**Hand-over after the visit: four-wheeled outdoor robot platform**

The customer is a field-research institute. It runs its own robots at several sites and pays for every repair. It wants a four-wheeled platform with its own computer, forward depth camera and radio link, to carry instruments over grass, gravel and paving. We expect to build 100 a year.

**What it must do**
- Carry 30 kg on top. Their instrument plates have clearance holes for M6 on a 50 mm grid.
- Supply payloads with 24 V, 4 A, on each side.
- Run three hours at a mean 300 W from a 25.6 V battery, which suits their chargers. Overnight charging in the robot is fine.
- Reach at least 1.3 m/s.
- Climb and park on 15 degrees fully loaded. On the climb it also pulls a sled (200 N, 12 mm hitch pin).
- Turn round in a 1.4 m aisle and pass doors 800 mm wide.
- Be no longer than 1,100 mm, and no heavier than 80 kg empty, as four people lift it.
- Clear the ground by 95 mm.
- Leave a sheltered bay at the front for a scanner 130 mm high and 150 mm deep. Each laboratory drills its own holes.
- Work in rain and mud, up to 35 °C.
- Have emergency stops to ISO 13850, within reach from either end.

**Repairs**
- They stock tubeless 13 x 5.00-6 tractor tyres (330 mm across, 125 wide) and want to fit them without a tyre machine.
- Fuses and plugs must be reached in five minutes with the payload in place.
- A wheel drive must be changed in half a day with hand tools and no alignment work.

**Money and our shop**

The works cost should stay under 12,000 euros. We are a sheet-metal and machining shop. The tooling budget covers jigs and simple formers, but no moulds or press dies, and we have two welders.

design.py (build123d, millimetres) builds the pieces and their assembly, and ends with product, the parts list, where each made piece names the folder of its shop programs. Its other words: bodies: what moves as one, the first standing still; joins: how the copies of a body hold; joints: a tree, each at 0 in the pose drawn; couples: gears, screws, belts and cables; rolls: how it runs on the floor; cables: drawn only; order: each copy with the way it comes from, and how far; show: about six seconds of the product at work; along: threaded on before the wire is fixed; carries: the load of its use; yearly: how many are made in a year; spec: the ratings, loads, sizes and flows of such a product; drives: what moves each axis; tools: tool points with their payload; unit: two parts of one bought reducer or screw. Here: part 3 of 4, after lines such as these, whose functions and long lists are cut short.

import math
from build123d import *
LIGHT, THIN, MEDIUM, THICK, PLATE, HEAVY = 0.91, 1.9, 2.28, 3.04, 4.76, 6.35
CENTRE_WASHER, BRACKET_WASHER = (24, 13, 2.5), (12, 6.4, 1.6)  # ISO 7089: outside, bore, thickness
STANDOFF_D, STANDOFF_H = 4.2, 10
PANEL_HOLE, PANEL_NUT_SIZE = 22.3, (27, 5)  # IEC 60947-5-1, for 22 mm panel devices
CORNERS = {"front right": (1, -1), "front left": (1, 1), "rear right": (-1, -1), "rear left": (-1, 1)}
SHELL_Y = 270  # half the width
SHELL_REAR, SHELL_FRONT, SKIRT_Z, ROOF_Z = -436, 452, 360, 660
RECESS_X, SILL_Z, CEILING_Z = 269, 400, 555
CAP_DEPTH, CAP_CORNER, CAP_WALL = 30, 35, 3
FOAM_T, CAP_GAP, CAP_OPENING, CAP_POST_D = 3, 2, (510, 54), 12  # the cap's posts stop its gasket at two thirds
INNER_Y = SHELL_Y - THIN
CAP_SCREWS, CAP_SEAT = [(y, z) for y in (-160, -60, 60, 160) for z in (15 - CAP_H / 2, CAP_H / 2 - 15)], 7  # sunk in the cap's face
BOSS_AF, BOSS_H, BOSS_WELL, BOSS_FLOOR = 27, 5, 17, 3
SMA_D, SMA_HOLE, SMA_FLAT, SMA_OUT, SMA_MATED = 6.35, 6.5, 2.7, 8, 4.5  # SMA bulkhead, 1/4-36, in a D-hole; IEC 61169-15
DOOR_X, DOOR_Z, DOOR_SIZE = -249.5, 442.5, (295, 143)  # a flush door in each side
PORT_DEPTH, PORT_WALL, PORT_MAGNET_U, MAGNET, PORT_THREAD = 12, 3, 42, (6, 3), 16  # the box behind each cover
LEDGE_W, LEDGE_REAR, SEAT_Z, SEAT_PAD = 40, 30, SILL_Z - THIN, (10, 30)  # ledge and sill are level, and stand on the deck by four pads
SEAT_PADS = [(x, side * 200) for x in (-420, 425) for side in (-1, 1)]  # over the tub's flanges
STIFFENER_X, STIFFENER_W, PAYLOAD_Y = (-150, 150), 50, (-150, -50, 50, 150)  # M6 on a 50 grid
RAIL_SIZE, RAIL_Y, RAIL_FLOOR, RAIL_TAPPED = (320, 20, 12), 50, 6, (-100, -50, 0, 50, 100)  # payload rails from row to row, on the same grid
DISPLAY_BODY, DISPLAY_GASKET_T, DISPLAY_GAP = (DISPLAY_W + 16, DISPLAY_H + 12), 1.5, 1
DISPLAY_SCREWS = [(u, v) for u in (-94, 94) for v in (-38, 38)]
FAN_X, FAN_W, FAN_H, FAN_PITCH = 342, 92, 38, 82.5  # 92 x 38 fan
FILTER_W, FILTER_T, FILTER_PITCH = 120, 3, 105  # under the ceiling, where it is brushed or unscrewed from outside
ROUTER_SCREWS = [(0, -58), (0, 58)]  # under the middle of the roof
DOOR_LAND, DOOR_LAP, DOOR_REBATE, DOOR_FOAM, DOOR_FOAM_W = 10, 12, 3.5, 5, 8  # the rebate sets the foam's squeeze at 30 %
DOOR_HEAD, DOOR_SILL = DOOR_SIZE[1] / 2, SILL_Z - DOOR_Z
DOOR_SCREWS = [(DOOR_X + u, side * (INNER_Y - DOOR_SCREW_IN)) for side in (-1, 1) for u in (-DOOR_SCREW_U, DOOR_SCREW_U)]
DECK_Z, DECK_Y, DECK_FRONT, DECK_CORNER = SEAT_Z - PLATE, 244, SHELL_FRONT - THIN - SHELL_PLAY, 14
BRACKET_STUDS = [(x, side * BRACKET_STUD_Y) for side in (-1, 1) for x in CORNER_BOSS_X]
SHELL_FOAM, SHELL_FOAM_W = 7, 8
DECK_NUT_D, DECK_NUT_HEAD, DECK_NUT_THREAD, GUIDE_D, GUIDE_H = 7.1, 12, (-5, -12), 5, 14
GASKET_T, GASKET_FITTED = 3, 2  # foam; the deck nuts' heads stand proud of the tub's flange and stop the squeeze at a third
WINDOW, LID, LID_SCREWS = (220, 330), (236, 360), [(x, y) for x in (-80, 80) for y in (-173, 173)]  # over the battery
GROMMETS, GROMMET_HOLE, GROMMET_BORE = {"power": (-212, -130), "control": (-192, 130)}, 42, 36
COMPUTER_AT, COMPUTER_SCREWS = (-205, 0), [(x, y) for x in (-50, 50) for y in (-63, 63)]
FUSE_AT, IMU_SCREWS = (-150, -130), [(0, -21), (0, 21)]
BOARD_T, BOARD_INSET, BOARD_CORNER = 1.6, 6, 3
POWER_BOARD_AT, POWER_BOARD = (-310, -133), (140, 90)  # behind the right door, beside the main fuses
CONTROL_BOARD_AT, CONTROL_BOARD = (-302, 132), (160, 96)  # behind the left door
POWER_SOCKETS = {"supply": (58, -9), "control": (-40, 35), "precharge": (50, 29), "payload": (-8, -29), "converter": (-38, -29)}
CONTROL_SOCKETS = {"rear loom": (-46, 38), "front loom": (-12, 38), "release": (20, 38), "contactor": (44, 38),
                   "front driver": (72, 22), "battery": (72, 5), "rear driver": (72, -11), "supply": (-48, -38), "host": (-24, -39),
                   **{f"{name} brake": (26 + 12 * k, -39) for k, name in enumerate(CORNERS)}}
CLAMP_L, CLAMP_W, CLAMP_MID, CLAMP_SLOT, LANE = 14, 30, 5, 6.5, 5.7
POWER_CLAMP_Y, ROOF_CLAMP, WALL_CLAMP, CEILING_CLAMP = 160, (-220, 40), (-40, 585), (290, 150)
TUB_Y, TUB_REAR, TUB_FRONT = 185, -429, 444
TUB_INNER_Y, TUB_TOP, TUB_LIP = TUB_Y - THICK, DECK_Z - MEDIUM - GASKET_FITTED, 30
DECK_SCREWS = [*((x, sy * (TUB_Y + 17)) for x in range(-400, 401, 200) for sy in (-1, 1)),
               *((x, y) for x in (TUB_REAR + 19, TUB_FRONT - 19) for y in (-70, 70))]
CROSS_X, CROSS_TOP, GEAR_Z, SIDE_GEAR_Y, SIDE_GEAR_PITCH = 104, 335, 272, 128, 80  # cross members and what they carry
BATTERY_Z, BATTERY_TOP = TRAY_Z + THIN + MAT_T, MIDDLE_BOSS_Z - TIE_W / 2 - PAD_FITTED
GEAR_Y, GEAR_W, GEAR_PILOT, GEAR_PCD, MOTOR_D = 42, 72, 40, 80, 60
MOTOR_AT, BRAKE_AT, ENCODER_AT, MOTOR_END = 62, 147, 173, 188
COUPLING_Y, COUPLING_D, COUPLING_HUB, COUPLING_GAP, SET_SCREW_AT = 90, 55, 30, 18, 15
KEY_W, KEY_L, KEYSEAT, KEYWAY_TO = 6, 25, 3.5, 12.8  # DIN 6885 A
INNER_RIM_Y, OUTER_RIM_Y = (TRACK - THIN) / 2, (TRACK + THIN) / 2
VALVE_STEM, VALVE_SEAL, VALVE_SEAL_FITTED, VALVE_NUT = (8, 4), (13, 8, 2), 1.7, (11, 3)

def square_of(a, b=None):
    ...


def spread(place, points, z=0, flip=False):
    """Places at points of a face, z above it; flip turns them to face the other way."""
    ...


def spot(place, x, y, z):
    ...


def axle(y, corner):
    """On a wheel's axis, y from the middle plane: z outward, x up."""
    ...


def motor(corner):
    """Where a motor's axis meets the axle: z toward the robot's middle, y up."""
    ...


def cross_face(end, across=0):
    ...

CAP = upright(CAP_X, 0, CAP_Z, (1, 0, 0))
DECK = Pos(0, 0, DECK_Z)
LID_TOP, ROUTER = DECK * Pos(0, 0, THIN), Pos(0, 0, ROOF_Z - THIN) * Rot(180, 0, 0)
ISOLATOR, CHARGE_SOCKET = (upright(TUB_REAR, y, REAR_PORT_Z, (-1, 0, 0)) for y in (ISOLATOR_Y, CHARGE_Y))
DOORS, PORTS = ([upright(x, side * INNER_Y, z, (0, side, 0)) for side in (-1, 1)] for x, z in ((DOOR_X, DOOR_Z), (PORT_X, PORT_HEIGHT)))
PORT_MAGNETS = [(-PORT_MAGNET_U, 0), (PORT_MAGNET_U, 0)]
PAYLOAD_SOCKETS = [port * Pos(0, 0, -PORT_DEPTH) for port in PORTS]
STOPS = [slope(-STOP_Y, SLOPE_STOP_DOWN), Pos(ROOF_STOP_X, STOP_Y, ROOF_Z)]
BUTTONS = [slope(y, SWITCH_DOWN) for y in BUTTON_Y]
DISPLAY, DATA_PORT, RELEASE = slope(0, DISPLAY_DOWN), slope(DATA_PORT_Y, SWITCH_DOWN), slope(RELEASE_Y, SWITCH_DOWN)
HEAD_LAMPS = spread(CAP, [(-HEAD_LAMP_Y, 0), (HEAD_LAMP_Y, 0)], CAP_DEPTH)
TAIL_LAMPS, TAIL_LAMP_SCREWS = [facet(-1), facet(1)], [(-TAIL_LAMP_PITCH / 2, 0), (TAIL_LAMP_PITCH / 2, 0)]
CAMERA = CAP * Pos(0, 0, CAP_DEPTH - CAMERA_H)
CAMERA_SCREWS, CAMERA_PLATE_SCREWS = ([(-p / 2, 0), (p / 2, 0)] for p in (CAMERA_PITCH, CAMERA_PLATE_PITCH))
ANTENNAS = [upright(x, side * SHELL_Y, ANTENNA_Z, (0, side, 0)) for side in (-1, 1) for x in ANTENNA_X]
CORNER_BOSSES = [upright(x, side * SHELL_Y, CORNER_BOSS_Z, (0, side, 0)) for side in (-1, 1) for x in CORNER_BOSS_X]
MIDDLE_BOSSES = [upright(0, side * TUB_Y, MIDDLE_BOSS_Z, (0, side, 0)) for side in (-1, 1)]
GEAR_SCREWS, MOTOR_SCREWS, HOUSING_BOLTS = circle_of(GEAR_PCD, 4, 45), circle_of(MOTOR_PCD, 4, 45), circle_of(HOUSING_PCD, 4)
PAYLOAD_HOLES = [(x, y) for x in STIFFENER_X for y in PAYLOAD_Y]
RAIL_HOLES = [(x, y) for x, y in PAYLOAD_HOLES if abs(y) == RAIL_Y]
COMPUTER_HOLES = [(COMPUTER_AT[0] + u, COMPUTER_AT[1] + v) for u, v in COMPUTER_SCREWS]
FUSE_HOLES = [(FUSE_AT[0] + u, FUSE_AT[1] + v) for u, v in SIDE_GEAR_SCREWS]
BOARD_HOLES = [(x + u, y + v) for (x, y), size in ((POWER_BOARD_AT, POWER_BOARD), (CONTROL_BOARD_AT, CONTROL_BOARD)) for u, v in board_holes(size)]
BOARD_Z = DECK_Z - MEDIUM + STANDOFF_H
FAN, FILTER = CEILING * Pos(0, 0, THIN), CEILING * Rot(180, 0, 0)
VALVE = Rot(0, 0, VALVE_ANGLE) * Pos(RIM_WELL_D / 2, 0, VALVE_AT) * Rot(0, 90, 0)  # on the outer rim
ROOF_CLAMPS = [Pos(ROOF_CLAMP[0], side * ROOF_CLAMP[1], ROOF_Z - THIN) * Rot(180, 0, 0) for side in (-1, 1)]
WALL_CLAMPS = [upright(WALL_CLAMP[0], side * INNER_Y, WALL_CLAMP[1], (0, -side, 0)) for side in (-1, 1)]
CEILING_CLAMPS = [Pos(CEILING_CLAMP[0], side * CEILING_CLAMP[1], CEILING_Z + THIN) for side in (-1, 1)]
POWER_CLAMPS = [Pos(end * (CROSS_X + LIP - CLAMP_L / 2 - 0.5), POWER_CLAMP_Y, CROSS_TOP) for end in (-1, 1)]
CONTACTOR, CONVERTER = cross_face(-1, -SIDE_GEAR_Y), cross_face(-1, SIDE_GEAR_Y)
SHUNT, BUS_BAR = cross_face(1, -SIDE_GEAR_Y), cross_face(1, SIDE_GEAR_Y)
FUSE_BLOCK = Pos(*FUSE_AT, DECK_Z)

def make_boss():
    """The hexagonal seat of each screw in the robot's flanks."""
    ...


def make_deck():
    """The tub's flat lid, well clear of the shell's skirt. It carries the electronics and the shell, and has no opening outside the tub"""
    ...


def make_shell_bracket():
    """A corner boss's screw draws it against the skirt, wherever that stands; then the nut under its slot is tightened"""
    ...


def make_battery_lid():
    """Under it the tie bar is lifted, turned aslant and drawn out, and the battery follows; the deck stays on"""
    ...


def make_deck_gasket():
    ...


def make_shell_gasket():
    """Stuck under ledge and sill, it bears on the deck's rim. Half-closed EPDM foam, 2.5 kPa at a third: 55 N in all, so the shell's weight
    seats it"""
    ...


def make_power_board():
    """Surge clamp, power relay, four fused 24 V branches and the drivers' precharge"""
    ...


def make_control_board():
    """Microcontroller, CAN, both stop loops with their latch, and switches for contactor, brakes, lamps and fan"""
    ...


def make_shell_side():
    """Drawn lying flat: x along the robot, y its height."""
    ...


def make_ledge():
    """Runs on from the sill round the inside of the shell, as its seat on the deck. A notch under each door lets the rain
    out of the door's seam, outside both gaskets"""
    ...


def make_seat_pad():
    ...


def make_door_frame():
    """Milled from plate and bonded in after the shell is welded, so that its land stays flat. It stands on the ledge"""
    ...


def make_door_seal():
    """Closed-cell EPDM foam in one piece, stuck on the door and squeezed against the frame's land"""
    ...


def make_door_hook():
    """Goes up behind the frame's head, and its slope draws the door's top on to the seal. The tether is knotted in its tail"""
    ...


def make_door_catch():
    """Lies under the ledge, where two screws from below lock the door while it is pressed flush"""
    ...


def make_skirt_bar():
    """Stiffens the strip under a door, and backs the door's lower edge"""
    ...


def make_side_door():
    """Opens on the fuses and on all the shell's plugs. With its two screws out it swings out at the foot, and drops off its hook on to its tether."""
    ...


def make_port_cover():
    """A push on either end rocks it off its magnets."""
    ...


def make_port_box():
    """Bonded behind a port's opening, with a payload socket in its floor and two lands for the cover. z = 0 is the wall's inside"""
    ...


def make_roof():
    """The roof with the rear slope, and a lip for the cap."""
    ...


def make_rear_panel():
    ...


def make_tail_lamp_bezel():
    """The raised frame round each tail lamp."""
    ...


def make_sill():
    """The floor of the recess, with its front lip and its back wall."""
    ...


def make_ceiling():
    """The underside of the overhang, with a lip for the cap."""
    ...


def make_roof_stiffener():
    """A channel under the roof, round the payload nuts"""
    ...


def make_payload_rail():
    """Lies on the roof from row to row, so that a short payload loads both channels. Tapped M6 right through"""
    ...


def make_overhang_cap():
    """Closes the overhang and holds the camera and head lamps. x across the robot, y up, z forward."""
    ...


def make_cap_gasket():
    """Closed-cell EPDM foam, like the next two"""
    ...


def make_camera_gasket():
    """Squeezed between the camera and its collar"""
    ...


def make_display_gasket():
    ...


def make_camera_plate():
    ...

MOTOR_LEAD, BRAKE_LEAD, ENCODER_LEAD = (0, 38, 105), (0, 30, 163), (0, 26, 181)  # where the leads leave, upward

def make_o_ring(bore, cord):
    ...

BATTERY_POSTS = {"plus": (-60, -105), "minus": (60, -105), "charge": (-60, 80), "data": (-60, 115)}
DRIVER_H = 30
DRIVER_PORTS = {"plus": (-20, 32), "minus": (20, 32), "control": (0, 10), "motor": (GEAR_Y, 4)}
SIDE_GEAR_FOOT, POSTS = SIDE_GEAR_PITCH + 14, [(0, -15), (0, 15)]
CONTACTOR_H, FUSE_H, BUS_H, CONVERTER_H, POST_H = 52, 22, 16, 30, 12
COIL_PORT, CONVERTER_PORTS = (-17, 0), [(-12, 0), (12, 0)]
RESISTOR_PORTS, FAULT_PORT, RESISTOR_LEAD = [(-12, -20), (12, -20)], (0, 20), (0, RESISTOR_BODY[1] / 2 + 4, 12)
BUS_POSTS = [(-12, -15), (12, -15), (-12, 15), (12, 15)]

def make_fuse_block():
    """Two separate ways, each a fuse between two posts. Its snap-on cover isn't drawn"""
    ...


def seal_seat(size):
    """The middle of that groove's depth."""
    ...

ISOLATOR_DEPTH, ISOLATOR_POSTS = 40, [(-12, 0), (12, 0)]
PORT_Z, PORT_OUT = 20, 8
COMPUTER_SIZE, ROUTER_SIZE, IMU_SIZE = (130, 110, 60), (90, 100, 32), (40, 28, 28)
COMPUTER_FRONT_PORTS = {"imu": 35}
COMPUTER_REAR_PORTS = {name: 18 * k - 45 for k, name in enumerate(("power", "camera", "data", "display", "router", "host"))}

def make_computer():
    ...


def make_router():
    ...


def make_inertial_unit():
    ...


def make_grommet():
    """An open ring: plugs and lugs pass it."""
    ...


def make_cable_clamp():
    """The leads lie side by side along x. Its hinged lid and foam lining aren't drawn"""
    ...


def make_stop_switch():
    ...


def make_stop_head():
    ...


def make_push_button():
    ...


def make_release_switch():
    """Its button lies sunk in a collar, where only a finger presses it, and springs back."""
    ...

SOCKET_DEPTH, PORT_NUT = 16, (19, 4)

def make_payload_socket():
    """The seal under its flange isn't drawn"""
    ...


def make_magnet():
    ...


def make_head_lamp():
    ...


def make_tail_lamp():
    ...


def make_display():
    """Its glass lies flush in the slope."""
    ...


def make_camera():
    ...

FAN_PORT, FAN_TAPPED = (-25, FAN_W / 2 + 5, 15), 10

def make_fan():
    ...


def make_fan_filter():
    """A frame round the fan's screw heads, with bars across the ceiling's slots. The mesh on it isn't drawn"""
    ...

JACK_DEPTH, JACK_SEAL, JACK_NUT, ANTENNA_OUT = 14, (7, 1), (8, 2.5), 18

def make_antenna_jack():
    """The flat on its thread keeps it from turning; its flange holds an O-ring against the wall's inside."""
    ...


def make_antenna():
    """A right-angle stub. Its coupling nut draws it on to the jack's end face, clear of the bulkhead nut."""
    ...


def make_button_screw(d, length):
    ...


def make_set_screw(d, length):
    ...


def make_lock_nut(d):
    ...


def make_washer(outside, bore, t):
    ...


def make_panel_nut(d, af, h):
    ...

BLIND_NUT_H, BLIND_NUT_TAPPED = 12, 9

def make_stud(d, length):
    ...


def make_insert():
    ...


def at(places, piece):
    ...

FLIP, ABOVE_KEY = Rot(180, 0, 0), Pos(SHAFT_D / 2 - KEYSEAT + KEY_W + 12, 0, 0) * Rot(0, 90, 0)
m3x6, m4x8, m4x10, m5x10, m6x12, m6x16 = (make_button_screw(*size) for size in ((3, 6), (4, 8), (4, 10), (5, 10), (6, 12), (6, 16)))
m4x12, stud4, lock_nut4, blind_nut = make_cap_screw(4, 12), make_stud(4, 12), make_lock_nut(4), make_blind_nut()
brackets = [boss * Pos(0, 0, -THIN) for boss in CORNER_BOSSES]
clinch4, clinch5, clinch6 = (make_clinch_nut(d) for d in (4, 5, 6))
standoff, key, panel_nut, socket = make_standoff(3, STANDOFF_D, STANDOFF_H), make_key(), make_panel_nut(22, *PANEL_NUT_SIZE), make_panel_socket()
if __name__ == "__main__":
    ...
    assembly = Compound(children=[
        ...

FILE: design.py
        *at(MIDDLE_BOSSES + CORNER_BOSSES, make_boss()),  # Boss
        *at([boss * Pos(0, 0, BOSS_FLOOR) for boss in MIDDLE_BOSSES], m6x16),  # Tie screw
        *at([boss * Pos(0, 0, BOSS_FLOOR) for boss in CORNER_BOSSES], m6x16),  # Shell screw
        Pos(0, 0, TUB_TOP + GASKET_FITTED - GASKET_T) * make_deck_gasket(),  # Deck gasket-1
        Location() * make_deck(),  # Deck-1
        Pos(0, 0, SEAT_Z - SHELL_FOAM) * make_shell_gasket(),  # Shell gasket-1
        *at(spread(DECK, DECK_SCREWS), make_button_screw(5, 16)),  # Deck screw
        *at(spread(DECK, BRACKET_STUDS, flip=True), make_stud(6, 16)),  # Bracket stud
        *at(brackets, make_shell_bracket()),  # Shell bracket
        *at([bracket * Pos(0, 0, -MEDIUM) * FLIP for bracket in brackets], clinch6),  # Shell nut
        *at(spread(DECK, BRACKET_STUDS, -2 * MEDIUM, True), make_washer(*BRACKET_WASHER)),  # Bracket washer
        *at(spread(DECK, BRACKET_STUDS, -2 * MEDIUM - BRACKET_WASHER[2], True), make_lock_nut(6)),  # Bracket nut
        *at(spread(DECK, COMPUTER_HOLES + LID_SCREWS, -MEDIUM, True) + spread(DECK, IMU_SCREWS, flip=True), clinch4),  # Unit nut
        *at(spread(DECK, FUSE_HOLES, -MEDIUM, True), clinch5),  # Fuse block nut
        *at(spread(DECK, BOARD_HOLES, -MEDIUM), standoff),  # Board standoff
        *at(spread(DECK, GROMMETS.values()), make_grommet()),  # Grommet
        FUSE_BLOCK * make_fuse_block(),  # Fuse block-1
        *at(spread(DECK, FUSE_HOLES, 3), m5x10),  # Fuse block screw
        Pos(*COMPUTER_AT, DECK_Z) * make_computer(),  # Computer-1
        DECK * make_battery_lid(),  # Battery lid-1
        LID_TOP * make_inertial_unit(),  # Inertial unit-1
        *at(spread(DECK, COMPUTER_HOLES, 3) + spread(LID_TOP, LID_SCREWS) + spread(LID_TOP, IMU_SCREWS, 3), m4x8),  # Unit screw
        Pos(*POWER_BOARD_AT, BOARD_Z) * make_power_board(),  # Power board-1

        Pos(*CONTROL_BOARD_AT, BOARD_Z) * make_control_board(),  # Control board-1
        *at(spread(Pos(0, 0, BOARD_Z + BOARD_T), BOARD_HOLES), m3x6),  # Board screw
        *at([Pos(0, y, 0) * Rot(90, 0, 0) for y in (-INNER_Y, SHELL_Y)], make_shell_side()),  # Shell side
        Location() * make_roof(),  # Roof-1
        Location() * make_rear_panel(),  # Rear panel-1
        Location() * make_sill(),  # Sill-1
        Location() * make_ceiling(),  # Ceiling-1
        *at([Pos(x, 0, ROOF_Z - THIN) for x in STIFFENER_X], make_roof_stiffener()),  # Roof stiffener
        Pos(0, 0, SEAT_Z) * make_ledge(),  # Ledge-1
        *at(spread(DECK, SEAT_PADS), make_seat_pad()),  # Seat pad
        *at(DOORS, make_skirt_bar()),  # Skirt bar
        *at(DOORS, make_door_frame()),  # Door frame
        *at(DOORS, make_door_seal()),  # Door seal
        *at(DOORS, make_side_door()),  # Side door
        *at(DOORS, make_door_hook()),  # Door hook
        *at(DOORS, make_door_catch()),  # Door catch
        *at(spread(Pos(0, 0, SILL_Z), DOOR_SCREWS), blind_nut),  # Door nut
        *at(spread(Pos(0, 0, SEAT_Z - THIN), DOOR_SCREWS, flip=True), m6x12),  # Door screw
        *at(PORTS, make_port_box()),  # Port box
        *at([place for port in PORTS for place in spread(port, PORT_MAGNETS, THIN - LIGHT - MAGNET[1])], make_magnet()),  # Port magnet
        *at([port * Pos(0, 0, THIN - LIGHT) for port in PORTS], make_port_cover()),  # Port cover
        *at(PAYLOAD_SOCKETS, make_payload_socket()),  # Payload socket
        *at([place * Pos(0, 0, -PORT_WALL) * FLIP for place in PAYLOAD_SOCKETS], make_panel_nut(PORT_THREAD, *PORT_NUT)),  # Port nut
        ROUTER * make_router(),  # Router-1
        *at(spread(ROUTER, ROUTER_SCREWS, -THIN), stud4),  # Router stud
        *at(spread(ROUTER, ROUTER_SCREWS, 3), lock_nut4),  # Router nut
        *at(spread(Pos(0, 0, ROOF_Z - THIN), PAYLOAD_HOLES, flip=True), blind_nut),  # Payload nut
        *at(spread(Pos(0, 0, ROOF_Z), [p for p in PAYLOAD_HOLES if p not in RAIL_HOLES]), make_set_screw(6, 8)),  # Payload blanking screw
        *at([Pos(0, side * RAIL_Y, ROOF_Z) for side in (-1, 1)], make_payload_rail()),  # Payload rail
        *at(spread(Pos(0, 0, ROOF_Z + RAIL_FLOOR), RAIL_HOLES), m6x16),  # Rail screw
        *at(STOPS, make_stop_switch()),  # Stop switch
        *at(STOPS, make_stop_head()),  # Stop head
        *at(BUTTONS, make_push_button()),  # Push button
        DATA_PORT * socket,  # Data socket-1
        RELEASE * make_release_switch(),  # Brake release switch-1
        *at([place * Pos(0, 0, -THIN) * FLIP for place in (*STOPS, *BUTTONS, DATA_PORT, RELEASE)], panel_nut),  # Panel nut
        *at(spread(DISPLAY, DISPLAY_SCREWS, flip=True), standoff),  # Display standoff
        DISPLAY * make_display(),  # Display-1
        DISPLAY * Pos(0, 0, -THIN - DISPLAY_GAP) * make_display_gasket(),  # Display gasket-1
        *at(spread(DISPLAY, DISPLAY_SCREWS, -STANDOFF_H - 2, True), m3x6),  # Display screw
        *at(TAIL_LAMPS, make_tail_lamp()),  # Tail lamp
        *at(TAIL_LAMPS, make_tail_lamp_bezel()),  # Tail lamp bezel
        *at([place for lamp in TAIL_LAMPS for place in spread(lamp, TAIL_LAMP_SCREWS, -THIN, True)], make_button_screw(4, 6)),  # Tail lamp screw
        *at(ANTENNAS, make_antenna_jack()),  # Antenna jack
        *at([place * Pos(0, 0, -THIN - seal_seat(JACK_SEAL)) for place in ANTENNAS], make_o_ring(*JACK_SEAL)),  # Jack seal
        *at(ANTENNAS, make_panel_nut(SMA_D, *JACK_NUT)),  # Jack nut
        *at(ANTENNAS, make_antenna()),  # Antenna
        FAN * make_fan(),  # Fan-1
        *at(spread(FILTER, square_of(FAN_PITCH)), m4x10),  # Fan screw
        FILTER * make_fan_filter(),  # Fan filter-1
        *at(spread(FAN, square_of(FILTER_PITCH)), clinch4),  # Filter nut
        *at(spread(FILTER, square_of(FILTER_PITCH), FILTER_T), m4x8),  # Filter screw
        CAP * make_overhang_cap(),  # Overhang cap-1
        CAP * Pos(0, 0, CAP_GAP - FOAM_T) * make_cap_gasket(),  # Cap gasket-1
        CAP * Pos(0, 0, CAP_DEPTH - CAP_WALL - FOAM_T) * make_camera_gasket(),  # Camera gasket-1
        *at(spread(CAP, CAP_SCREWS, -THIN, True), clinch4),  # Cap nut
        *at(spread(CAMERA, CAMERA_PLATE_SCREWS, flip=True), make_insert()),  # Cap insert
        *at(spread(CAP, CAP_SCREWS, CAP_SEAT), m4x12),  # Cap screw
        *at(spread(CAMERA, CAMERA_PLATE_SCREWS, -THIN, True), m4x10),  # Camera plate screw
        *at(HEAD_LAMPS, make_head_lamp()),  # Head lamp
        *at([lamp * Pos(0, 0, -CAP_WALL) * FLIP for lamp in HEAD_LAMPS], panel_nut),  # Lamp nut
        CAMERA * make_camera(),  # Camera-1
        CAMERA * make_camera_plate(),  # Camera plate-1
        *at(spread(CAMERA, CAMERA_SCREWS, -THIN, True), m3x6),  # Camera screw
        *at(POWER_CLAMPS + ROOF_CLAMPS + WALL_CLAMPS + CEILING_CLAMPS, make_cable_clamp()),  # Cable clamp
    ])


# ---------------------------------------------------------------- product
def named(piece, count, first=1):
    return [f"{piece}-{k}" for k in range(first, first + count)]


def of_wheel(k, piece, count=1):
    """The copies of a piece at the k-th wheel (1 to 4), which has count of them."""
    return named(piece, count, (k - 1) * count + 1)


def made(folder, material, finish, **more):
    return {"folder": folder, "material": material, "finish": finish, **more}


def bought(name, finish, grams, material="steel", **more):
    return {"bought": name, "finish": finish, "material": material, "grams": grams, **more}


def thread(male, d, pitch, start, end):
    return {"male": male, "d": d, "pitch": pitch, "from": list(start), "to": list(end)}


def tapped(d, pitch, points, start, end):
    return [thread(False, d, pitch, (x, y, start), (x, y, end)) for x, y in points]


SHEET, BAR, STEEL, GALVANISED = "aluminium 5052-H32", "aluminium 6061-T6", "mild steel S235", "galvanised steel DX51D"
BLACK, GREY, DARK = "#161616 paint", "#6b6c6e paint", "#1e1e1e plastic"
MOTOR = "brushless DC servo motor 24 V 300 W 3000 rpm, 60 mm frame, IP54, with spring brake 1.2 N m 24 V 6 W and 1024-line encoder"
GEARBOX = "right-angle planetary gearbox 35:1, 40 N m and 64 at peak, input for a 60 mm servo motor"
STOP = "emergency stop switch 22 mm IP65, 40 mm mushroom head, twist release, two NC contacts 24 V 3 A"
M22 = [thread(True, 22, 1, (0, 0, 0), (0, 0, -14))]
PANEL_NUT = bought("panel nut M22x1", "nickel", 8, "brass", threads=tapped(22, 1, [(0, 0)], 0, PANEL_NUT_SIZE[1]))
BLIND_NUT = bought("blind self-clinching nut M6", "stainless steel", 7, "stainless steel", threads=tapped(6, 1, [(0, 0)], -0.9, BLIND_NUT_TAPPED))
STANDARD = {
    "CLINCH M4": ["Unit nut", "Cap nut", "Filter nut"],
    "CLINCH M5": ["Cross member nut", "Isolator nut", "Tray nut", "Fuse block nut"],
    "CLINCH M6": ["Arm nut", "Rim nut", "Shell nut"],
    "STUD M4x12": ["Router stud", "Resistor stud"],
    "STUD M5x14": ["Guide pin"],
    "STUD M6x16": ["Bracket stud"],
    "STANDOFF M3x10": ["Board standoff", "Display standoff"],
    "INSERT M4x8": ["Cap insert"],
    "ISO10511 M4": ["Router nut", "Resistor nut"],
    "ISO7040 M6": ["Bracket nut"],
    "ISO7089 M6": ["Bracket washer"],
    "ISO7089 M12": ["Centre washer"],
    "ISO4762 M4x12": ["Motor screw", "Cap screw"],
    "ISO4762 M5x12": ["Bell screw"],
    "ISO4762 M6x16": ["Gearbox screw"],
    "ISO4762 M8x20": ["Wheel bolt"],
    "ISO4762 M8x30": ["Housing bolt"],
    "ISO4017 M12x30": ["Centre bolt"],
    "ISO4026 M6x12": ["Coupling screw"],
    "ISO4026 M6x8": ["Payload blanking screw"],
    "ISO7380 M3x6": ["Board screw", "Display screw", "Camera screw"],
    "ISO7380 M4x6": ["Tail lamp screw"],
    "ISO7380 M4x8": ["Unit screw", "Filter screw"],
    "ISO7380 M4x10": ["Camera plate screw", "Fan screw"],
    "ISO7380 M5x8": ["Tray screw"],
    "ISO7380 M5x10": ["Cross member screw", "Isolator screw", "Fuse block screw"],
    "ISO7380 M5x16": ["Deck screw"],
    "ISO7380 M6x12": ["Arm screw", "Rim screw", "Door screw"],
    "BEARING 6204": ["Bearing outer ring", "Bearing inner ring"],
    "ORING 130x2.5": ["Rim seal"],
    "ORING 48x2": ["Isolator seal"],
    "ORING 7x1": ["Jack seal"],
    "MAGNET 6x3": ["Port magnet"],
}
pieces = {
    "Tub floor": made("tub_floor", SHEET, BLACK),
    "Tub side right": made("tub_side_right", SHEET, BLACK),
    "Tub side left": made("tub_side_left", SHEET, BLACK),
    "Motor guard": made("motor_guard", SHEET, BLACK),
    "Cross member": made("cross_member", SHEET, BLACK),
    "Axle rib": made("axle_rib", SHEET, BLACK),
    "Cowl": made("cowl", SHEET, BLACK),
    "Battery tray": made("battery_tray", SHEET, "aluminium"),
    "Battery mat": made("battery_mat", "rubber EPDM", "black rubber"),
    "Battery pad": made("battery_pad", "foam", "black rubber"),
    "Tie bar": made("tie_bar", BAR, "aluminium"),
    "Rear bar": made("rear_bar", STEEL, BLACK),
    "Bar arm": made("bar_arm", STEEL, BLACK),
    "Boss": made("boss", "stainless steel 303", "stainless steel"),
    "Deck": made("deck", SHEET, "black anodised aluminium"),
    "Deck gasket": made("deck_gasket", "foam", "black rubber"),
    "Shell gasket": made("shell_gasket", "foam", "black rubber"),
    "Shell bracket": made("shell_bracket", SHEET, "black anodised aluminium"),
    "Battery lid": made("battery_lid", SHEET, "aluminium"),
    "Power board": made("power_board", "FR4", "green plastic"),
    "Control board": made("control_board", "FR4", "green plastic"),
    "Shell side": made("shell_side", SHEET, GREY),
    "Roof": made("roof", SHEET, GREY),
    "Rear panel": made("rear_panel", SHEET, GREY),
    "Sill": made("sill", SHEET, GREY),
    "Ceiling": made("ceiling", SHEET, GREY),
    "Roof stiffener": made("roof_stiffener", SHEET, GREY),
    "Payload rail": made("payload_rail", BAR, "black anodised aluminium"),
    "Ledge": made("ledge", SHEET, GREY),
    "Seat pad": made("seat_pad", SHEET, GREY),
    "Skirt bar": made("skirt_bar", SHEET, GREY),
    "Door frame": made("door_frame", BAR, "black anodised aluminium"),
    "Door seal": made("door_seal", "foam", "black rubber"),
    "Side door": made("side_door", SHEET, GREY),
    "Door hook": made("door_hook", SHEET, GREY),
    "Door catch": made("door_catch", SHEET, GREY),
    "Tail lamp bezel": made("tail_lamp_bezel", SHEET, "black anodised aluminium"),
    "Port cover": made("port_cover", GALVANISED, GREY),
    "Port box": made("port_box", "PA12", "#2a2a2c plastic"),
    "Overhang cap": made("overhang_cap", "PA12", "#2a2a2c plastic"),
    "Cap gasket": made("cap_gasket", "foam", "black rubber"),
    "Camera gasket": made("camera_gasket", "foam", "black rubber"),
    "Display gasket": made("display_gasket", "foam", "black rubber"),
    "Camera plate": made("camera_plate", SHEET, "aluminium"),
    "Bell housing": made("bell_housing", BAR, "black anodised aluminium"),
    "Bearing housing": made("bearing_housing", BAR, "black anodised aluminium"),
    "Housing gasket": made("housing_gasket", "card", "#3a3d36 plastic"),
    "Axle": made("axle", "steel C45", "zinc steel"),
    "Inner spacer": made("inner_spacer", "stainless steel 303", "stainless steel"),
    "Seal sleeve": made("seal_sleeve", "stainless steel 420", "stainless steel"),
    "Hub": made("hub", BAR, "black anodised aluminium"),
    "Inner rim": made("inner_rim", SHEET, BLACK),
    "Outer rim": made("outer_rim", SHEET, BLACK),
    "Rim spacer": made("rim_spacer", SHEET, "black anodised aluminium"),
    "Wheel face": made("wheel_face", BAR, "aluminium"),
    **{piece: {"bought": size} for size, users in STANDARD.items() for piece in users},
    "Face screw": {"bought": "ISO7380 M3x10", "finish": "stainless steel"},
    "Shell screw": {"bought": "ISO7380 M6x16", "finish": "stainless steel"},
    "Tie screw": {"bought": "ISO7380 M6x16", "finish": "stainless steel"},
    "Rail screw": {"bought": "ISO7380 M6x16", "finish": "stainless steel"},
    "Tyre": bought("tubeless tractor tyre 13 x 5.00-6", "#262626 rubber", 2000, "rubber NR"),
    "Valve": bought("clamp-in tyre valve, bent 90 degrees, for an 8.3 mm hole, with cap", "black anodised aluminium", 9, "aluminium",
                    threads=[thread(True, VALVE_STEM[0], 1, (0, 0, -2), (0, 0, VALVE_STEM[1]))]),
    "Valve seal": bought("flat seal 8x13x2 for a clamp-in tyre valve", "black rubber", 0.2, "rubber EPDM"),
    "Valve nut": bought("valve nut M8x1", "black anodised aluminium", 0.5, "aluminium", threads=tapped(VALVE_STEM[0], 1, [(0, 0)], 0, VALVE_NUT[1])),
    "Conical washer": bought("conical spring washer 13x24x3, heavy, 3.5 high when free and flat at 32 kN", "zinc steel", 7.5, "spring steel"),
    "Deck nut": bought("blind rivet nut M5 with a 2 mm spacer head", "zinc steel", 3, threads=tapped(5, 0.8, [(0, 0)], *DECK_NUT_THREAD)),
    "Gear case": bought(GEARBOX, "aluminium", 600, "aluminium", threads=[
        *tapped(6, 1, GEAR_SCREWS, GEAR_W / 2, GEAR_W / 2 - 13),
        *(thread(False, 4, 0.7, (MOTOR_AT, y, z), (MOTOR_AT - 10, y, z)) for y, z in MOTOR_SCREWS)]),
    "Gear input": bought(GEARBOX, "steel", 140),
    "Gear output": bought(GEARBOX, "steel", 400),
    "Motor stator": bought(MOTOR, BLACK, 900),
    "Motor rotor": bought(MOTOR, "steel", 330),
    "Brake": bought(MOTOR, "zinc steel", 230),
    "Encoder": bought(MOTOR, DARK, 30, "PBT"),
    "Coupling hub": bought("jaw coupling hub size 24, aluminium, bored 20 with keyway", "aluminium", 150, "aluminium",
                           threads=[thread(False, 6, 1, (COUPLING_D / 2, 0, SET_SCREW_AT), (KEYWAY_TO, 0, SET_SCREW_AT))]),
    "Coupling spider": bought("jaw coupling spider size 24, 98 Shore A, 60 N m and 120 at peak", "#c02828 plastic", 18, "TPU"),
    "Key": bought("parallel key DIN 6885 A 6x6x25", "steel", 7),
    "Circlip": bought("circlip DIN 472 47x1.75", "blackened steel", 6, "spring steel", flexible=True),
    "Sealing washer": bought("sealing washer DIN 7603 A 8x14x1", "aluminium", 0.3, "aluminium"),
    "Lip seal": bought("shaft seal DIN 3760 AS 28x52x7, with dust lip", "black rubber", 17, "rubber NBR"),
    "Battery": bought("LiFePO4 battery 25.6 V 40 Ah 100 A, with protection board, thermistor and fused charge port", "#24406e plastic", 9000, "ABS"),
    "Motor driver": bought("dual brushless motor driver 24 V 2 x 30 A, CAN, with encoder inputs and safe torque off", "#33373c paint", 350, "aluminium"),
    "Contactor": bought("DC contactor 100 A with NC mirror contact, coil 24 V 4 W", DARK, 220, "PBT"),
    "Fuse block": bought("two-way holder with MIDI fuses 80 A and 30 A, 58 V", DARK, 90, "PA6"),
    "Bus bar": bought("negative bus bar 100 A, four posts", DARK, 80, "PA6"),
    "Converter": bought("DC-DC converter 24 V to 12 V 120 W", "aluminium", 250, "aluminium"),
    "Shunt regulator": bought("shunt regulator for outside resistors, cuts in at 30 V, 30 A, with thermostat input and fault output", "#33373c paint", 120, "aluminium"),
    "Brake resistor": bought("aluminium-housed brake resistor 2.2 ohm 150 W, with thermostat", "aluminium", 180, "aluminium"),
    "Isolator": bought("battery isolator switch 100 A 48 V, IP66", "#b81414 plastic", 140, "PA6"),
    "Brake release switch": bought("shrouded push button switch 22 mm IP65, momentary with spring return, one change-over contact 24 V 3 A", DARK, 35, "PA6", threads=M22),
    "Charge socket": bought("charge socket 22 mm, 2 poles 10 A, IP65, with cap", DARK, 30, "PA6", threads=M22),
    "Data socket": bought("Ethernet panel socket 22 mm IP65, with cap", "nickel", 30, "brass", threads=M22),
    "Socket nut": PANEL_NUT, "Panel nut": PANEL_NUT, "Lamp nut": PANEL_NUT,
    "Payload socket": bought("panel socket M12 T-coded, 24 V 12 A, IP67", "nickel", 18, "brass", threads=[thread(True, PORT_THREAD, 1.5, (0, 0, 0), (0, 0, -9))]),
    "Port nut": bought("panel nut M16x1.5", "nickel", 4, "brass", threads=tapped(PORT_THREAD, 1.5, [(0, 0)], 0, PORT_NUT[1])),
    "Payload nut": BLIND_NUT, "Door nut": BLIND_NUT,
    "Trough drain": bought("umbrella drain valve for an 8 mm hole in 3 mm sheet", "black rubber", 0.5, "rubber EPDM"),
    "Guard drain": bought("umbrella drain valve for an 8 mm hole in 2 mm sheet", "black rubber", 0.5, "rubber EPDM"),
    "Grommet": bought("open cable grommet for a 42 mm hole", "black rubber", 4, "rubber EPDM"),
    "Cable clamp": bought("flat cable clamp for 30 mm, self-adhesive", "#d8d8d0 plastic", 4, "PA6"),
    "Computer": bought("embedded vision computer 12 V 40 W, with power over Ethernet", "#3c4046 paint", 900, "aluminium"),
    "Router": bought("radio router with satellite receiver, powered over Ethernet, 6 W", "#8a8f96 paint", 280, "aluminium"),
    "Inertial unit": bought("inertial sensor, nine axes, USB 5 V 0.5 W", "#d2601a paint", 50, "aluminium"),
    "Stop switch": bought(STOP, "#b00c0c plastic", 35, "PA6", threads=M22),
    "Stop head": bought(STOP, "#d40d0d plastic", 15, "PA6"),
    "Push button": bought("push button switch 22 mm IP65, 24 V 2 A", "stainless steel", 30, "stainless steel", threads=M22),
    "Display": bought("touch display 7 inch, USB-C 5 V 4 W", "#0c0e12 plastic", 280, "glass"),
    "Camera": bought("depth camera, USB-C 5 V 3.5 W", "#0c0e12 plastic", 75, "aluminium", threads=tapped(3, 0.5, CAMERA_SCREWS, 0, 6)),
    "Head lamp": bought("LED panel lamp 22 mm IP65, 24 V 2 W", "#f4f4f0 plastic", 25, "PC", threads=M22),
    "Tail lamp": bought("LED strip lamp 24 V 1.5 W, IP65, tapped M4", "#f4f4f0 plastic", 20, "PC", threads=tapped(4, 0.7, TAIL_LAMP_SCREWS, 0, 5.5)),
    "Fan": bought("fan 92 x 92 x 38, 24 V 10 W, 170 m3/h, tapped M4", DARK, 190, "PBT", threads=tapped(4, 0.7, square_of(FAN_PITCH), 0, FAN_TAPPED)),
    "Fan filter": bought("mesh filter and finger guard 120 x 120", DARK, 20, "aluminium"),
    "Antenna jack": bought("SMA bulkhead jack with a flat, for an O-ring", "gold", 4, "brass", threads=[thread(True, SMA_D, 0.7, (0, 0, 0), (0, 0, SMA_OUT))]),
    "Jack nut": bought("SMA bulkhead nut 1/4-36, with captive lock washer", "gold", 0.5, "brass", threads=tapped(SMA_D, 0.7, [(0, 0)], 0, JACK_NUT[1])),
    "Antenna": bought("right-angle stub antenna, SMA", "#2c2c2c plastic", 10, "ABS", threads=tapped(SMA_D, 0.7, [(0, 0)], SMA_OUT - SMA_MATED, SMA_OUT)),
}

WHEELS = [(k, name, *corner) for k, (name, corner) in enumerate(CORNERS.items(), 1)]
TURNING = {"Gear output": 1, "Coupling spider": 1, "Axle": 1, "Inner spacer": 1, "Seal sleeve": 1, "Hub": 1, "Inner rim": 1, "Outer rim": 1, "Rim seal": 1,
           "Rim spacer": 1, "Valve": 1, "Valve seal": 1, "Valve nut": 1, "Tyre": 1, "Wheel face": 1, "Centre washer": 1, "Conical washer": 1, "Centre bolt": 1,
           "Rim nut": 4, "Rim screw": 4, "Wheel bolt": 4, "Face screw": 3}
bodies = {"frame": ["Tub floor-1"]}
for k, name, _, _ in WHEELS:
    bodies[f"{name} wheel"] = [*(copy for piece, count in TURNING.items() for copy in of_wheel(k, piece, count)), f"Key-{k + 8}",
                               *(f"{piece}-{n}" for piece in ("Key", "Coupling hub", "Coupling screw", "Bearing inner ring") for n in (k, k + 4))]
    bodies[f"{name} rotor"] = [f"Motor rotor-{k}", f"Gear input-{k}"]

TUB_SIDES = ["Tub side right-1", "Tub side left-1"]
SHELL_SIDES = named("Shell side", 2)
ACROSS_SHELL = ["Roof-1", "Rear panel-1", "Sill-1", "Ceiling-1", "Ledge-1", *named("Roof stiffener", 2)]
CAP_NUTS = {"Ceiling-1": named("Cap nut", 8)[::2], "Roof-1": named("Cap nut", 8)[1::2]}


def joined(how, copies, *hosts):
    return [[copy, host, how] for copy in copies for host in hosts]


joins = [
    # TIG seams on tub and shell, ground flush outside; MIG on the rear bar. The beads that shut the corners, the flares under
    # the deck's gasket and the flare between ledge and sill aren't drawn
    # Screws without a lock nut, outside the plastic parts, go in with medium thread locker, which also seals the threads that
    # pass the skin. The locker is no join here
    # The centre bolts are tightened to 60 N m, 25 kN. Their conical washers give 0.4 mm, so 20 um of bedding and 30 um of frost cost
    # only 2.3 kN, and the hub's faces still carry 41 N m by friction, more than the 30 of a turn on the spot. The key takes what is above.
    *joined("weld", ["Tub floor-1", *named("Cross member", 2)], *TUB_SIDES),
    *joined("weld", [*named("Motor guard", 2), *named("Cross member", 2), "Cowl-1"], "Tub floor-1"),
    *(join for k, _, _, side in WHEELS for join in joined("weld", of_wheel(k, "Axle rib", 2), TUB_SIDES[side > 0], "Tub floor-1")),
    *joined("weld", ACROSS_SHELL, *SHELL_SIDES),
    *joined("weld", ["Rear panel-1", *named("Roof stiffener", 2)], "Roof-1"),
    *joined("weld", ["Ceiling-1", *named("Seat pad", 2, 3)], "Sill-1"),
    *joined("weld", ["Rear panel-1", *named("Seat pad", 2)], "Ledge-1"),
    *joined("weld", named("Bar arm", 2), "Rear bar-1"),
    *([f"Deck nut-{n}", TUB_SIDES[y > 0] if abs(y) > TUB_Y else "Tub floor-1", "crimp"] for n, (_, y) in enumerate(DECK_SCREWS, 1)),
    *joined("press", named("Isolator nut", 2), "Tub floor-1"),
    *joined("snap", named("Trough drain", 2), "Tub floor-1"),
    *joined("press", named("Tray nut", 4), "Battery tray-1"),
    *joined("glue", ["Battery mat-1"], "Battery tray-1"),
    *joined("glue", ["Battery pad-1"], "Tie bar-1"),
    *joined("glue", ["Deck gasket-1"], "Deck-1"),
    *joined("glue", ["Shell gasket-1"], "Ledge-1", "Sill-1"),
    *([f"Shell nut-{n}", f"Shell bracket-{n}", "press"] for n in range(1, 5)),
    *joined("press", named("Bracket stud", 4) + named("Unit nut", 8) + named("Fuse block nut", 2) + named("Board standoff", 8), "Deck-1"),
    *joined("press", named("Unit nut", 2, 9), "Battery lid-1"),
    *joined("snap", named("Grommet", 2), "Deck-1"),
    *joined("press", named("Display standoff", 4) + named("Payload nut", 8) + named("Router stud", 2) + CAP_NUTS["Roof-1"], "Roof-1"),
    *joined("press", named("Door nut", 4), "Ledge-1"),
    *joined("glue", named("Tail lamp bezel", 2), "Rear panel-1"),
    *joined("press", named("Filter nut", 4) + CAP_NUTS["Ceiling-1"], "Ceiling-1"),
    *joined("press", named("Cap insert", 2), "Overhang cap-1"),  # knurled, and set with heat
    *joined("glue", ["Cap gasket-1", "Camera gasket-1"], "Overhang cap-1"),
    *joined("glue", ["Display gasket-1"], "Display-1"),
    *([f"Cable clamp-{n}", host, "glue"] for n, host in enumerate((*named("Cross member", 2), *["Roof-1"] * 2, *SHELL_SIDES, *["Ceiling-1"] * 2), 1)),
]
for n in (1, 2):
    joins += [
        *joined("press", of_wheel(n, "Cross member nut", 8), f"Cross member-{n}"),
        *joined("press", [*of_wheel(n, "Arm nut", 3), *of_wheel(n, "Resistor stud", 4), f"Guide pin-{n}"], TUB_SIDES[n - 1]),
        *joined("snap", [f"Guard drain-{n}"], f"Motor guard-{n}"),
        *joined("weld", [f"Skirt bar-{n}"], f"Shell side-{n}"),  # stitched
        *joined("glue", [f"Door frame-{n}"], f"Shell side-{n}", "Ledge-1"),  # structural acrylic on masked faces, which also seals
        *joined("weld", [f"Door hook-{n}", f"Door catch-{n}"], f"Side door-{n}"),  # spot welds
        *joined("glue", [f"Door seal-{n}"], f"Side door-{n}"),
        *joined("glue", [f"Shell side-{n}"], f"Port box-{n}"),  # a bead of elastic polyurethane outside the dam, on primed faces: it seals, and lets the nylon move
        *joined("glue", of_wheel(n, "Port magnet", 2), f"Port box-{n}"),
        *joined("magnet", [f"Port cover-{n}"], *of_wheel(n, "Port magnet", 2)),
    ]
for k, *_ in WHEELS:
    joins += [
        *joined("press", [f"Lip seal-{k}"], f"Bearing housing-{k}"),  # the outer rings slide in, and lie between shoulder and circlip
        *joined("snap", [f"Circlip-{k}"], f"Bearing housing-{k}"),
        *joined("press", [f"Bearing inner ring-{k}", f"Bearing inner ring-{k + 4}"], f"Axle-{k}"),
        *joined("press", [f"Key-{k + 4}", f"Key-{k + 8}"], f"Axle-{k}"),  # keys are tight in P9 seats, and drawn at their nominal width
        *joined("press", [f"Key-{k}"], f"Gear output-{k}"),
        *joined("press", [f"Gear input-{k}"], f"Motor rotor-{k}"),  # the gearbox's own clamp collar grips the motor's shaft
        *joined("press", of_wheel(k, "Rim nut", 4), f"Inner rim-{k}"),
        *joined("press", [f"Tyre-{k}"], f"Inner rim-{k}", f"Outer rim-{k}"),  # wired beads, which the air seats
    ]

UP, DOWN, AHEAD, BACK, LEFT, RIGHT = (0, 0, 1), (0, 0, -1), (1, 0, 0), (-1, 0, 0), (0, 1, 0), (0, -1, 0)
OFF_SLOPE, UNDER_SLOPE = (-1, 0, 1), (1, 0, -1)


def put(copies, way=None, travel=None):
    step = {"put": [copies] if isinstance(copies, str) else copies}
    return {**step, "from": list(way), "travel": travel} if way else step


def led(copies, *moves):
    """A step of several moves, each (way, mm), from the place outward."""
    return {**put(copies), "path": [list(Vector(way).normalized() * mm) for way, mm in moves]}


def group(name, steps):
    return {"group": name, "steps": steps}


# Studs and nuts are pressed into the single sheets; tub and shell are then welded, and coated with their threads masked.
# Only the deck's nuts and guide pins wait for the welded tub, whose flanges are drilled for all sixteen in one jig.
order = [
    put("Tub floor-1"),
    led(named("Isolator nut", 2), (AHEAD, 40), (UP, 200)),
    put(named("Motor guard", 2), DOWN, 60),
    put("Cowl-1", BACK, 30),
]
for n, inward in ((1, AHEAD), (2, BACK)):
    order += [group(f"cross member {n}", [put(f"Cross member-{n}"), put(of_wheel(n, "Cross member nut", 8), inward, 20)]), put(f"@cross member {n}", UP, 260)]
for n, out, inward in ((1, RIGHT, LEFT), (2, LEFT, RIGHT)):
    order += [group(f"tub side {n}", [put(TUB_SIDES[n - 1]), put(of_wheel(n, "Resistor stud", 4), out, 20), put(of_wheel(n, "Arm nut", 3), inward, 20)]),
              put(f"@tub side {n}", out, 50)]
order += [put(named("Axle rib", 8), UP, 290), put(named("Guide pin", 2), DOWN, 20), put(named("Deck nut", 14), UP, 20),
          put(named("Trough drain", 2) + named("Guard drain", 2), DOWN, 50)]
for n, inward in ((1, LEFT), (2, RIGHT)):
    order += [led(f"Brake resistor-{n}", (inward, 20), (UP, 210)), led(of_wheel(n, "Resistor nut", 4), (inward, 40), (UP, 190))]
for k, name, end, side in WHEELS:
    out, inward = (0, side, 0), (0, -side, 0)
    order += [
        group(f"{name} drive", [
            put([f"{piece}-{k}" for piece in ("Gear case", "Gear output", "Gear input")]),
            put([f"{piece}-{k}" for piece in ("Motor stator", "Motor rotor", "Brake", "Encoder")], (-end, 0, 0), 40),
            put(of_wheel(k, "Motor screw", 4), (-end, 0, 0), 140),
            put(f"Key-{k}", UP, 50),
            put(f"Bell housing-{k}", out, 60),
            put(of_wheel(k, "Gearbox screw", 4), out, 120),
            put(f"Coupling hub-{k}", out, 100),
            put(f"Coupling screw-{k}", UP, 50),
            put(f"Coupling spider-{k}", out, 70)]),
        put(f"@{name} drive", UP, 300),
        put(of_wheel(k, "Bell screw", 2), out, 50),
        group(f"{name} axle", [
            put(f"Axle-{k}"),
            put([f"Bearing outer ring-{k}", f"Bearing inner ring-{k}"], out, 150),
            put(f"Inner spacer-{k}", out, 140),
            put([f"Bearing outer ring-{k + 4}", f"Bearing inner ring-{k + 4}"], out, 100),
            put(f"Bearing housing-{k}", inward, 130),
            put(f"Circlip-{k}", out, 90),
            put(f"Lip seal-{k}", out, 80),
            put(f"Seal sleeve-{k}", out, 90),
            put([f"Key-{k + 4}", f"Key-{k + 8}"], UP, 50),
            put(f"Housing gasket-{k}", inward, 60),
            put(f"Coupling hub-{k + 4}", inward, 40),
            put(f"Coupling screw-{k + 4}", UP, 40)]),
        put(f"@{name} axle", out, 100),
        put(of_wheel(k, "Sealing washer", 4), out, 170),
        put(of_wheel(k, "Housing bolt", 4), out, 170),
    ]
order += [
    led(["Motor driver-1", "Contactor-1", "Converter-1"], (BACK, 30), (UP, 180)),
    put(of_wheel(1, "Cross member screw", 8), BACK, 80),
    led(["Motor driver-2", "Shunt regulator-1", "Bus bar-1"], (AHEAD, 30), (UP, 180)),
    put(of_wheel(2, "Cross member screw", 8), AHEAD, 80),
    put(named("Cable clamp", 2), UP, 70),
    group("isolator", [put("Isolator-1"), put("Isolator seal-1", AHEAD, 60)]),
    put("@isolator", BACK, 80),
    put(named("Isolator screw", 2), BACK, 40),
    put("Charge socket-1", BACK, 70),
    put("Socket nut-1", AHEAD, 50),
    group("tray", [put("Battery tray-1"), put(named("Tray nut", 4), UP, 60), put("Battery mat-1", UP, 60)]),
    put("@tray", UP, 250),
    put(named("Tray screw", 4), DOWN, 60),
    put("Battery-1", UP, 250),
    group("tie", [put("Tie bar-1"), put("Battery pad-1", DOWN, 20)]),
    put("@tie", UP, 100),
    put("Boss-1", RIGHT, 40), put("Tie screw-1", RIGHT, 50),
    put("Boss-2", LEFT, 40), put("Tie screw-2", LEFT, 50),
    # The tub's leads are bolted on now; their free ends are drawn up through the grommets as the deck goes down its guide pins.
    group("deck", [
        put("Deck-1"),
        put(named("Unit nut", 8) + named("Fuse block nut", 2) + named("Board standoff", 8), DOWN, 50),
        put(named("Bracket stud", 4), UP, 20),
        put("Deck gasket-1", DOWN, 40),
        put(named("Grommet", 2), UP, 20),
        put(["Computer-1", "Fuse block-1", "Power board-1", "Control board-1"], UP, 40),
        put(named("Unit screw", 4) + named("Fuse block screw", 2) + named("Board screw", 8), UP, 80)]),
    put("@deck", UP, 50),
    put(named("Deck screw", 14), UP, 80),
    group("lid", [put("Battery lid-1"), put(named("Unit nut", 2, 9), DOWN, 20), put("Inertial unit-1", UP, 20), put(named("Unit screw", 2, 9), UP, 40)]),
    put("@lid", UP, 80),
    put(named("Unit screw", 4, 5), UP, 80),
    group("shell", [
        put("Roof-1"),
        put(named("Display standoff", 4), OFF_SLOPE, 60),
        put(named("Router stud", 2), UP, 20),
        put(named("Payload nut", 8), DOWN, 150),
        led(CAP_NUTS["Roof-1"], (BACK, 20), (DOWN, 150)),
        put(named("Roof stiffener", 2), DOWN, 150),
        put("Rear panel-1", BACK, 40),
        put(SHELL_SIDES[0], RIGHT, 30),
        put("Sill-1", AHEAD, 200),
        group("ceiling", [put("Ceiling-1"), put(CAP_NUTS["Ceiling-1"], BACK, 20), put(named("Filter nut", 4), UP, 30)]),
        put("@ceiling", AHEAD, 200),
        put(SHELL_SIDES[1], LEFT, 30),
        group("ledge", [put("Ledge-1"), put(named("Door nut", 4), UP, 20)]),
        put("@ledge", DOWN, 60),  # tacked against a gauge in each door's opening, so that the doors hang in the middle of their seams
        put(named("Seat pad", 4), DOWN, 50),
        put(named("Skirt bar", 2), DOWN, 30),
        put(named("Cable clamp", 2, 3), DOWN, 310),
        led(named("Cable clamp", 2, 7), (UP, 30), (AHEAD, 180)),
        *(step for n, out, inward in ((1, RIGHT, LEFT), (2, LEFT, RIGHT)) for step in (
            led(f"Cable clamp-{n + 4}", (inward, 40), (DOWN, 250)),
            led(f"Door frame-{n}", (inward, 1), (UP, 14), (inward, 60), (DOWN, 200)),
            group(f"port {n}", [put(f"Port box-{n}"), put([*of_wheel(n, "Port magnet", 2), f"Payload socket-{n}"], out, 40), put(f"Port nut-{n}", inward, 30)]),
            led(f"@port {n}", (inward, 10), (UP, 25), (AHEAD, 200)),
            *(group(f"jack {j}", [put(f"Antenna jack-{j}"), put(f"Jack seal-{j}", out, 20)]) for j in (2 * n - 1, 2 * n)),
            *(put(f"@jack {j}", inward, 25) for j in (2 * n - 1, 2 * n)),
            put(of_wheel(n, "Jack nut", 2), out, 20),
            put(of_wheel(n, "Antenna", 2), out, 30))),
        put("Router-1", DOWN, 310),
        put(named("Router nut", 2), DOWN, 310),
        put(named("Payload blanking screw", 4), UP, 20),
        put(named("Payload rail", 2), UP, 30),
        put(named("Rail screw", 4), UP, 40),
        put(named("Push button", 2) + ["Data socket-1", "Brake release switch-1"], OFF_SLOPE, 60),
        put(["Stop switch-1", "Stop head-1"], OFF_SLOPE, 70),
        put(["Stop switch-2", "Stop head-2"], UP, 60),
        put(["Panel nut-1", *named("Panel nut", 4, 3)], UNDER_SLOPE, 60),
        put("Panel nut-2", DOWN, 50),
        group("display", [put("Display-1"), put("Display gasket-1", OFF_SLOPE, 20)]),
        put("@display", UNDER_SLOPE, 60),
        put(named("Display screw", 4), UNDER_SLOPE, 40),
        *(step for n, lamp in enumerate(TAIL_LAMPS, 1) for step in (
            put([f"Tail lamp-{n}", f"Tail lamp bezel-{n}"], lamp.z_axis.direction, 30),
            led(of_wheel(n, "Tail lamp screw", 2), (-lamp.z_axis.direction, 300), (DOWN, 100)))),
        led("Fan-1", (UP, 30), (AHEAD, 170)),
        put(named("Fan screw", 4), DOWN, 50),
        put("Fan filter-1", DOWN, 50),
        put(named("Filter screw", 4), DOWN, 50),
        group("cap", [
            put("Overhang cap-1"),
            put(named("Cap insert", 2), BACK, 30),
            put(["Cap gasket-1", "Camera gasket-1"], BACK, 40),
            put(named("Head lamp", 2), AHEAD, 50),
            put(named("Lamp nut", 2), BACK, 50),
            group("camera", [put("Camera-1"), put("Camera plate-1", BACK, 20), put(named("Camera screw", 2), BACK, 20)]),
            put("@camera", BACK, 40),
            put(named("Camera plate screw", 2), BACK, 30)]),
        put("@cap", AHEAD, 50),
        put(named("Cap screw", 8), AHEAD, 50),
        put("Shell gasket-1", DOWN, 50)]),
    # The shell comes down on its pads with 24 mm of room each side of the deck. It stands there while its brackets go on from below,
    # and while its eight plugs are put in through the doors.
    put("@shell", UP, 120),
]
for n, side, out, inward in ((1, -1, RIGHT, LEFT), (2, 1, LEFT, RIGHT)):
    swing = {"at": [DOOR_X, side * INNER_Y, DOOR_Z + DOOR_HEAD - DOOR_LAND], "axis": list(AHEAD), "angle": side * 3}
    for b in (2 * n - 1, 2 * n):
        order += [group(f"bracket {b}", [put(f"Shell bracket-{b}"), put(f"Shell nut-{b}", inward, 60)]), put(f"@bracket {b}", DOWN, 40)]
    order += [
        put(named("Boss", 2, 2 * n + 1), out, 20),
        put(of_wheel(n, "Shell screw", 2), out, 30),
        put(of_wheel(n, "Bracket washer", 2), DOWN, 40),
        put(of_wheel(n, "Bracket nut", 2), DOWN, 40),
        group(f"door {n}", [put(f"Side door-{n}"), put([f"Door hook-{n}", f"Door catch-{n}"], inward, 30), put(f"Door seal-{n}", inward, 30)]),
        {**led(f"@door {n}", (DOWN, 7), (out, 40)), "turn": swing},
        put(of_wheel(n, "Door screw", 2), DOWN, 60),
        put(f"Port cover-{n}", out, 20),
    ]

order += [
    group("rear bar", [put("Rear bar-1"), put("Bar arm-1", RIGHT, 20), put("Bar arm-2", LEFT, 20)]),
    put("@rear bar", BACK, 110),
    put(of_wheel(1, "Arm screw", 3), RIGHT, 160),
    put(of_wheel(2, "Arm screw", 3), LEFT, 160),
]
for k, name, end, side in WHEELS:
    out, inward, radial = (0, side, 0), (0, -side, 0), (axle(OUTER_RIM_Y, (end, side)) * VALVE).z_axis.direction
    order += [
        put(f"Hub-{k}", out, 80),
        group(f"{name} tyre", [
            put(f"Inner rim-{k}"),
            put(of_wheel(k, "Rim nut", 4), inward, 60),
            put(f"Rim spacer-{k}", out, 20),
            put(f"Rim seal-{k}", out, 20),
            put(f"Tyre-{k}", out, 80),
            group(f"{name} outer rim", [
                put(f"Outer rim-{k}"),
                group(f"{name} valve", [put(f"Valve-{k}"), put(f"Valve seal-{k}", radial, 20)]),
                led(f"@{name} valve", (-radial, 12), (out, 50)),
                put(f"Valve nut-{k}", radial, 30)]),
            put(f"@{name} outer rim", out, 80),
            put(of_wheel(k, "Rim screw", 4), out, 80)]),
        put(f"@{name} tyre", out, 130),
        put(of_wheel(k, "Wheel bolt", 4), out, 90),
        put(f"Wheel face-{k}", out, 30),
        put([*of_wheel(k, "Face screw", 3), f"Centre washer-{k}"], out, 30),
        put(f"Conical washer-{k}", out, 30),
        put(f"Centre bolt-{k}", out, 50),
    ]


def lead(d, finish, start, *corners):
    """A cable from corner to corner, bent at 3.5 diameters. A corner is a point, or to(...) for the coordinates that change."""
    points = [Vector(start)]
    for corner in corners:
        points.append(Vector(*(corner.get(a, v) for a, v in zip("xyz", points[-1]))) if isinstance(corner, dict) else Vector(corner))
    ways = [(b - a).normalized() for a, b in zip(points, points[1:])]
    through = [(points[0], ways[0])]
    for point, a, b in zip(points[1:], ways, ways[1:]):
        run = 3.5 * d * math.tan(math.radians(a.get_angle(b)) / 2)
        through += [(point - a * run, a), (point + b * run, b)] if run > d / 3 else [(point, (a + b).normalized())]
    return {"d": d, "finish": finish, "through": [["frame", list(p), list(way)] for p, way in (*through, (points[-1], ways[-1]))]}


to = dict
RED, BLACK_LEAD, SIGNAL, BLUE, YELLOW, ORANGE = "#c01818 plastic", "black rubber", "#8c8c8c plastic", "#2050b0 plastic", "#e0c020 plastic", "#e07010 plastic"
PLUG_Z, CASE_PORT_Z, OVER_CROSS = BOARD_Z + BOARD_T + 7, DECK_Z + PORT_Z, CROSS_TOP + CLAMP_MID
battery = {name: Vector(x, y, BATTERY_TOP + 10) for name, (x, y) in BATTERY_POSTS.items()}
power, control = ({name: Vector(centre[0] + x, centre[1] + y, PLUG_Z) for name, (x, y) in sockets.items()}
                  for centre, sockets in ((POWER_BOARD_AT, POWER_SOCKETS), (CONTROL_BOARD_AT, CONTROL_SOCKETS)))
rear_driver, front_driver = ({name: spot(cross_face(end), *p, DRIVER_H + 6) for name, p in DRIVER_PORTS.items()} for end in (-1, 1))
branch_in, fuse_in, branch_out, fuse_out = (spot(FUSE_BLOCK, *p, FUSE_H + POST_H) for p in BUS_POSTS)
contactor_in, contactor_out, coil = (spot(CONTACTOR, *p, CONTACTOR_H + POST_H) for p in (*POSTS, COIL_PORT))
isolator_out, isolator_in = (spot(ISOLATOR, *p, -ISOLATOR_DEPTH - POST_H) for p in ISOLATOR_POSTS)
bus = [spot(BUS_BAR, *p, BUS_H + POST_H) for p in BUS_POSTS]
converter_out, converter_in, shunt_minus, shunt_plus = (spot(unit, *p, CONVERTER_H + POST_H) for unit in (CONVERTER, SHUNT) for p in CONVERTER_PORTS)
resistor_ports, shunt_fault = [spot(SHUNT, *p, CONVERTER_H + POST_H) for p in RESISTOR_PORTS], spot(SHUNT, *FAULT_PORT, CONVERTER_H + POST_H)
computer = {name: Vector(COMPUTER_AT[0] + end * (COMPUTER_SIZE[0] / 2 + PORT_OUT), COMPUTER_AT[1] + y, CASE_PORT_Z)
            for end, ports in ((1, COMPUTER_FRONT_PORTS), (-1, COMPUTER_REAR_PORTS)) for name, y in ports.items()}
imu, router = spot(LID_TOP, -IMU_SIZE[0] / 2 - PORT_OUT, 0, PORT_Z), spot(ROUTER, -ROUTER_SIZE[0] / 2 - PORT_OUT, 0, PORT_Z)
brake = {name: spot(motor(corner), *BRAKE_LEAD) for name, corner in CORNERS.items()}


def lug(post, back):
    """A second lug on a post that lies along x, back from its end and leaving upward."""
    return post + Vector(back, 0, 5.5)


def at_grommet(name, u, v):
    return to(x=GROMMETS[name][0] + u, y=GROMMETS[name][1] + v)


def down_from_control(socket, z, u, v):
    """From a plug of the control board, over at height z, to its place in the grommet."""
    return control[socket], to(z=z), at_grommet("control", u, v)


def forward(u, lane):
    """From that grommet into a lane of the clamps beside the battery."""
    return to(z=374), (GROMMETS["control"][0] + u + 12, POWER_CLAMP_Y + lane, OVER_CROSS)


def to_rear(side, lane, place, depth, turn):
    """Up through a clamp under the roof, and at x = turn down and square into the back of a device at the rear."""
    before = spot(place, 0, 0, -depth - 35)
    return ((ROOF_CLAMP[0] + 30, side * ROOF_CLAMP[1] + lane * LANE, 590), to(z=ROOF_Z - THIN - CLAMP_MID), to(x=turn),
            to(y=before.Y, z=before.Z), before, spot(place, 0, 0, -depth))


def to_front(side, lane):
    """Through a clamp on the shell's side, and another in the overhang."""
    return ((WALL_CLAMP[0] - 50, side * (INNER_Y - CLAMP_MID), WALL_CLAMP[1] + lane * LANE), to(x=WALL_CLAMP[0] + 30),
            (CEILING_CLAMP[0] - 35, side * (CEILING_CLAMP[1] + lane * LANE), CEILING_Z + THIN + CLAMP_MID))


def in_loom(plug, lane):
    """One of the leads that lie side by side in a loom's plug."""
    return plug + Vector(4.2 * lane, 0, 0)
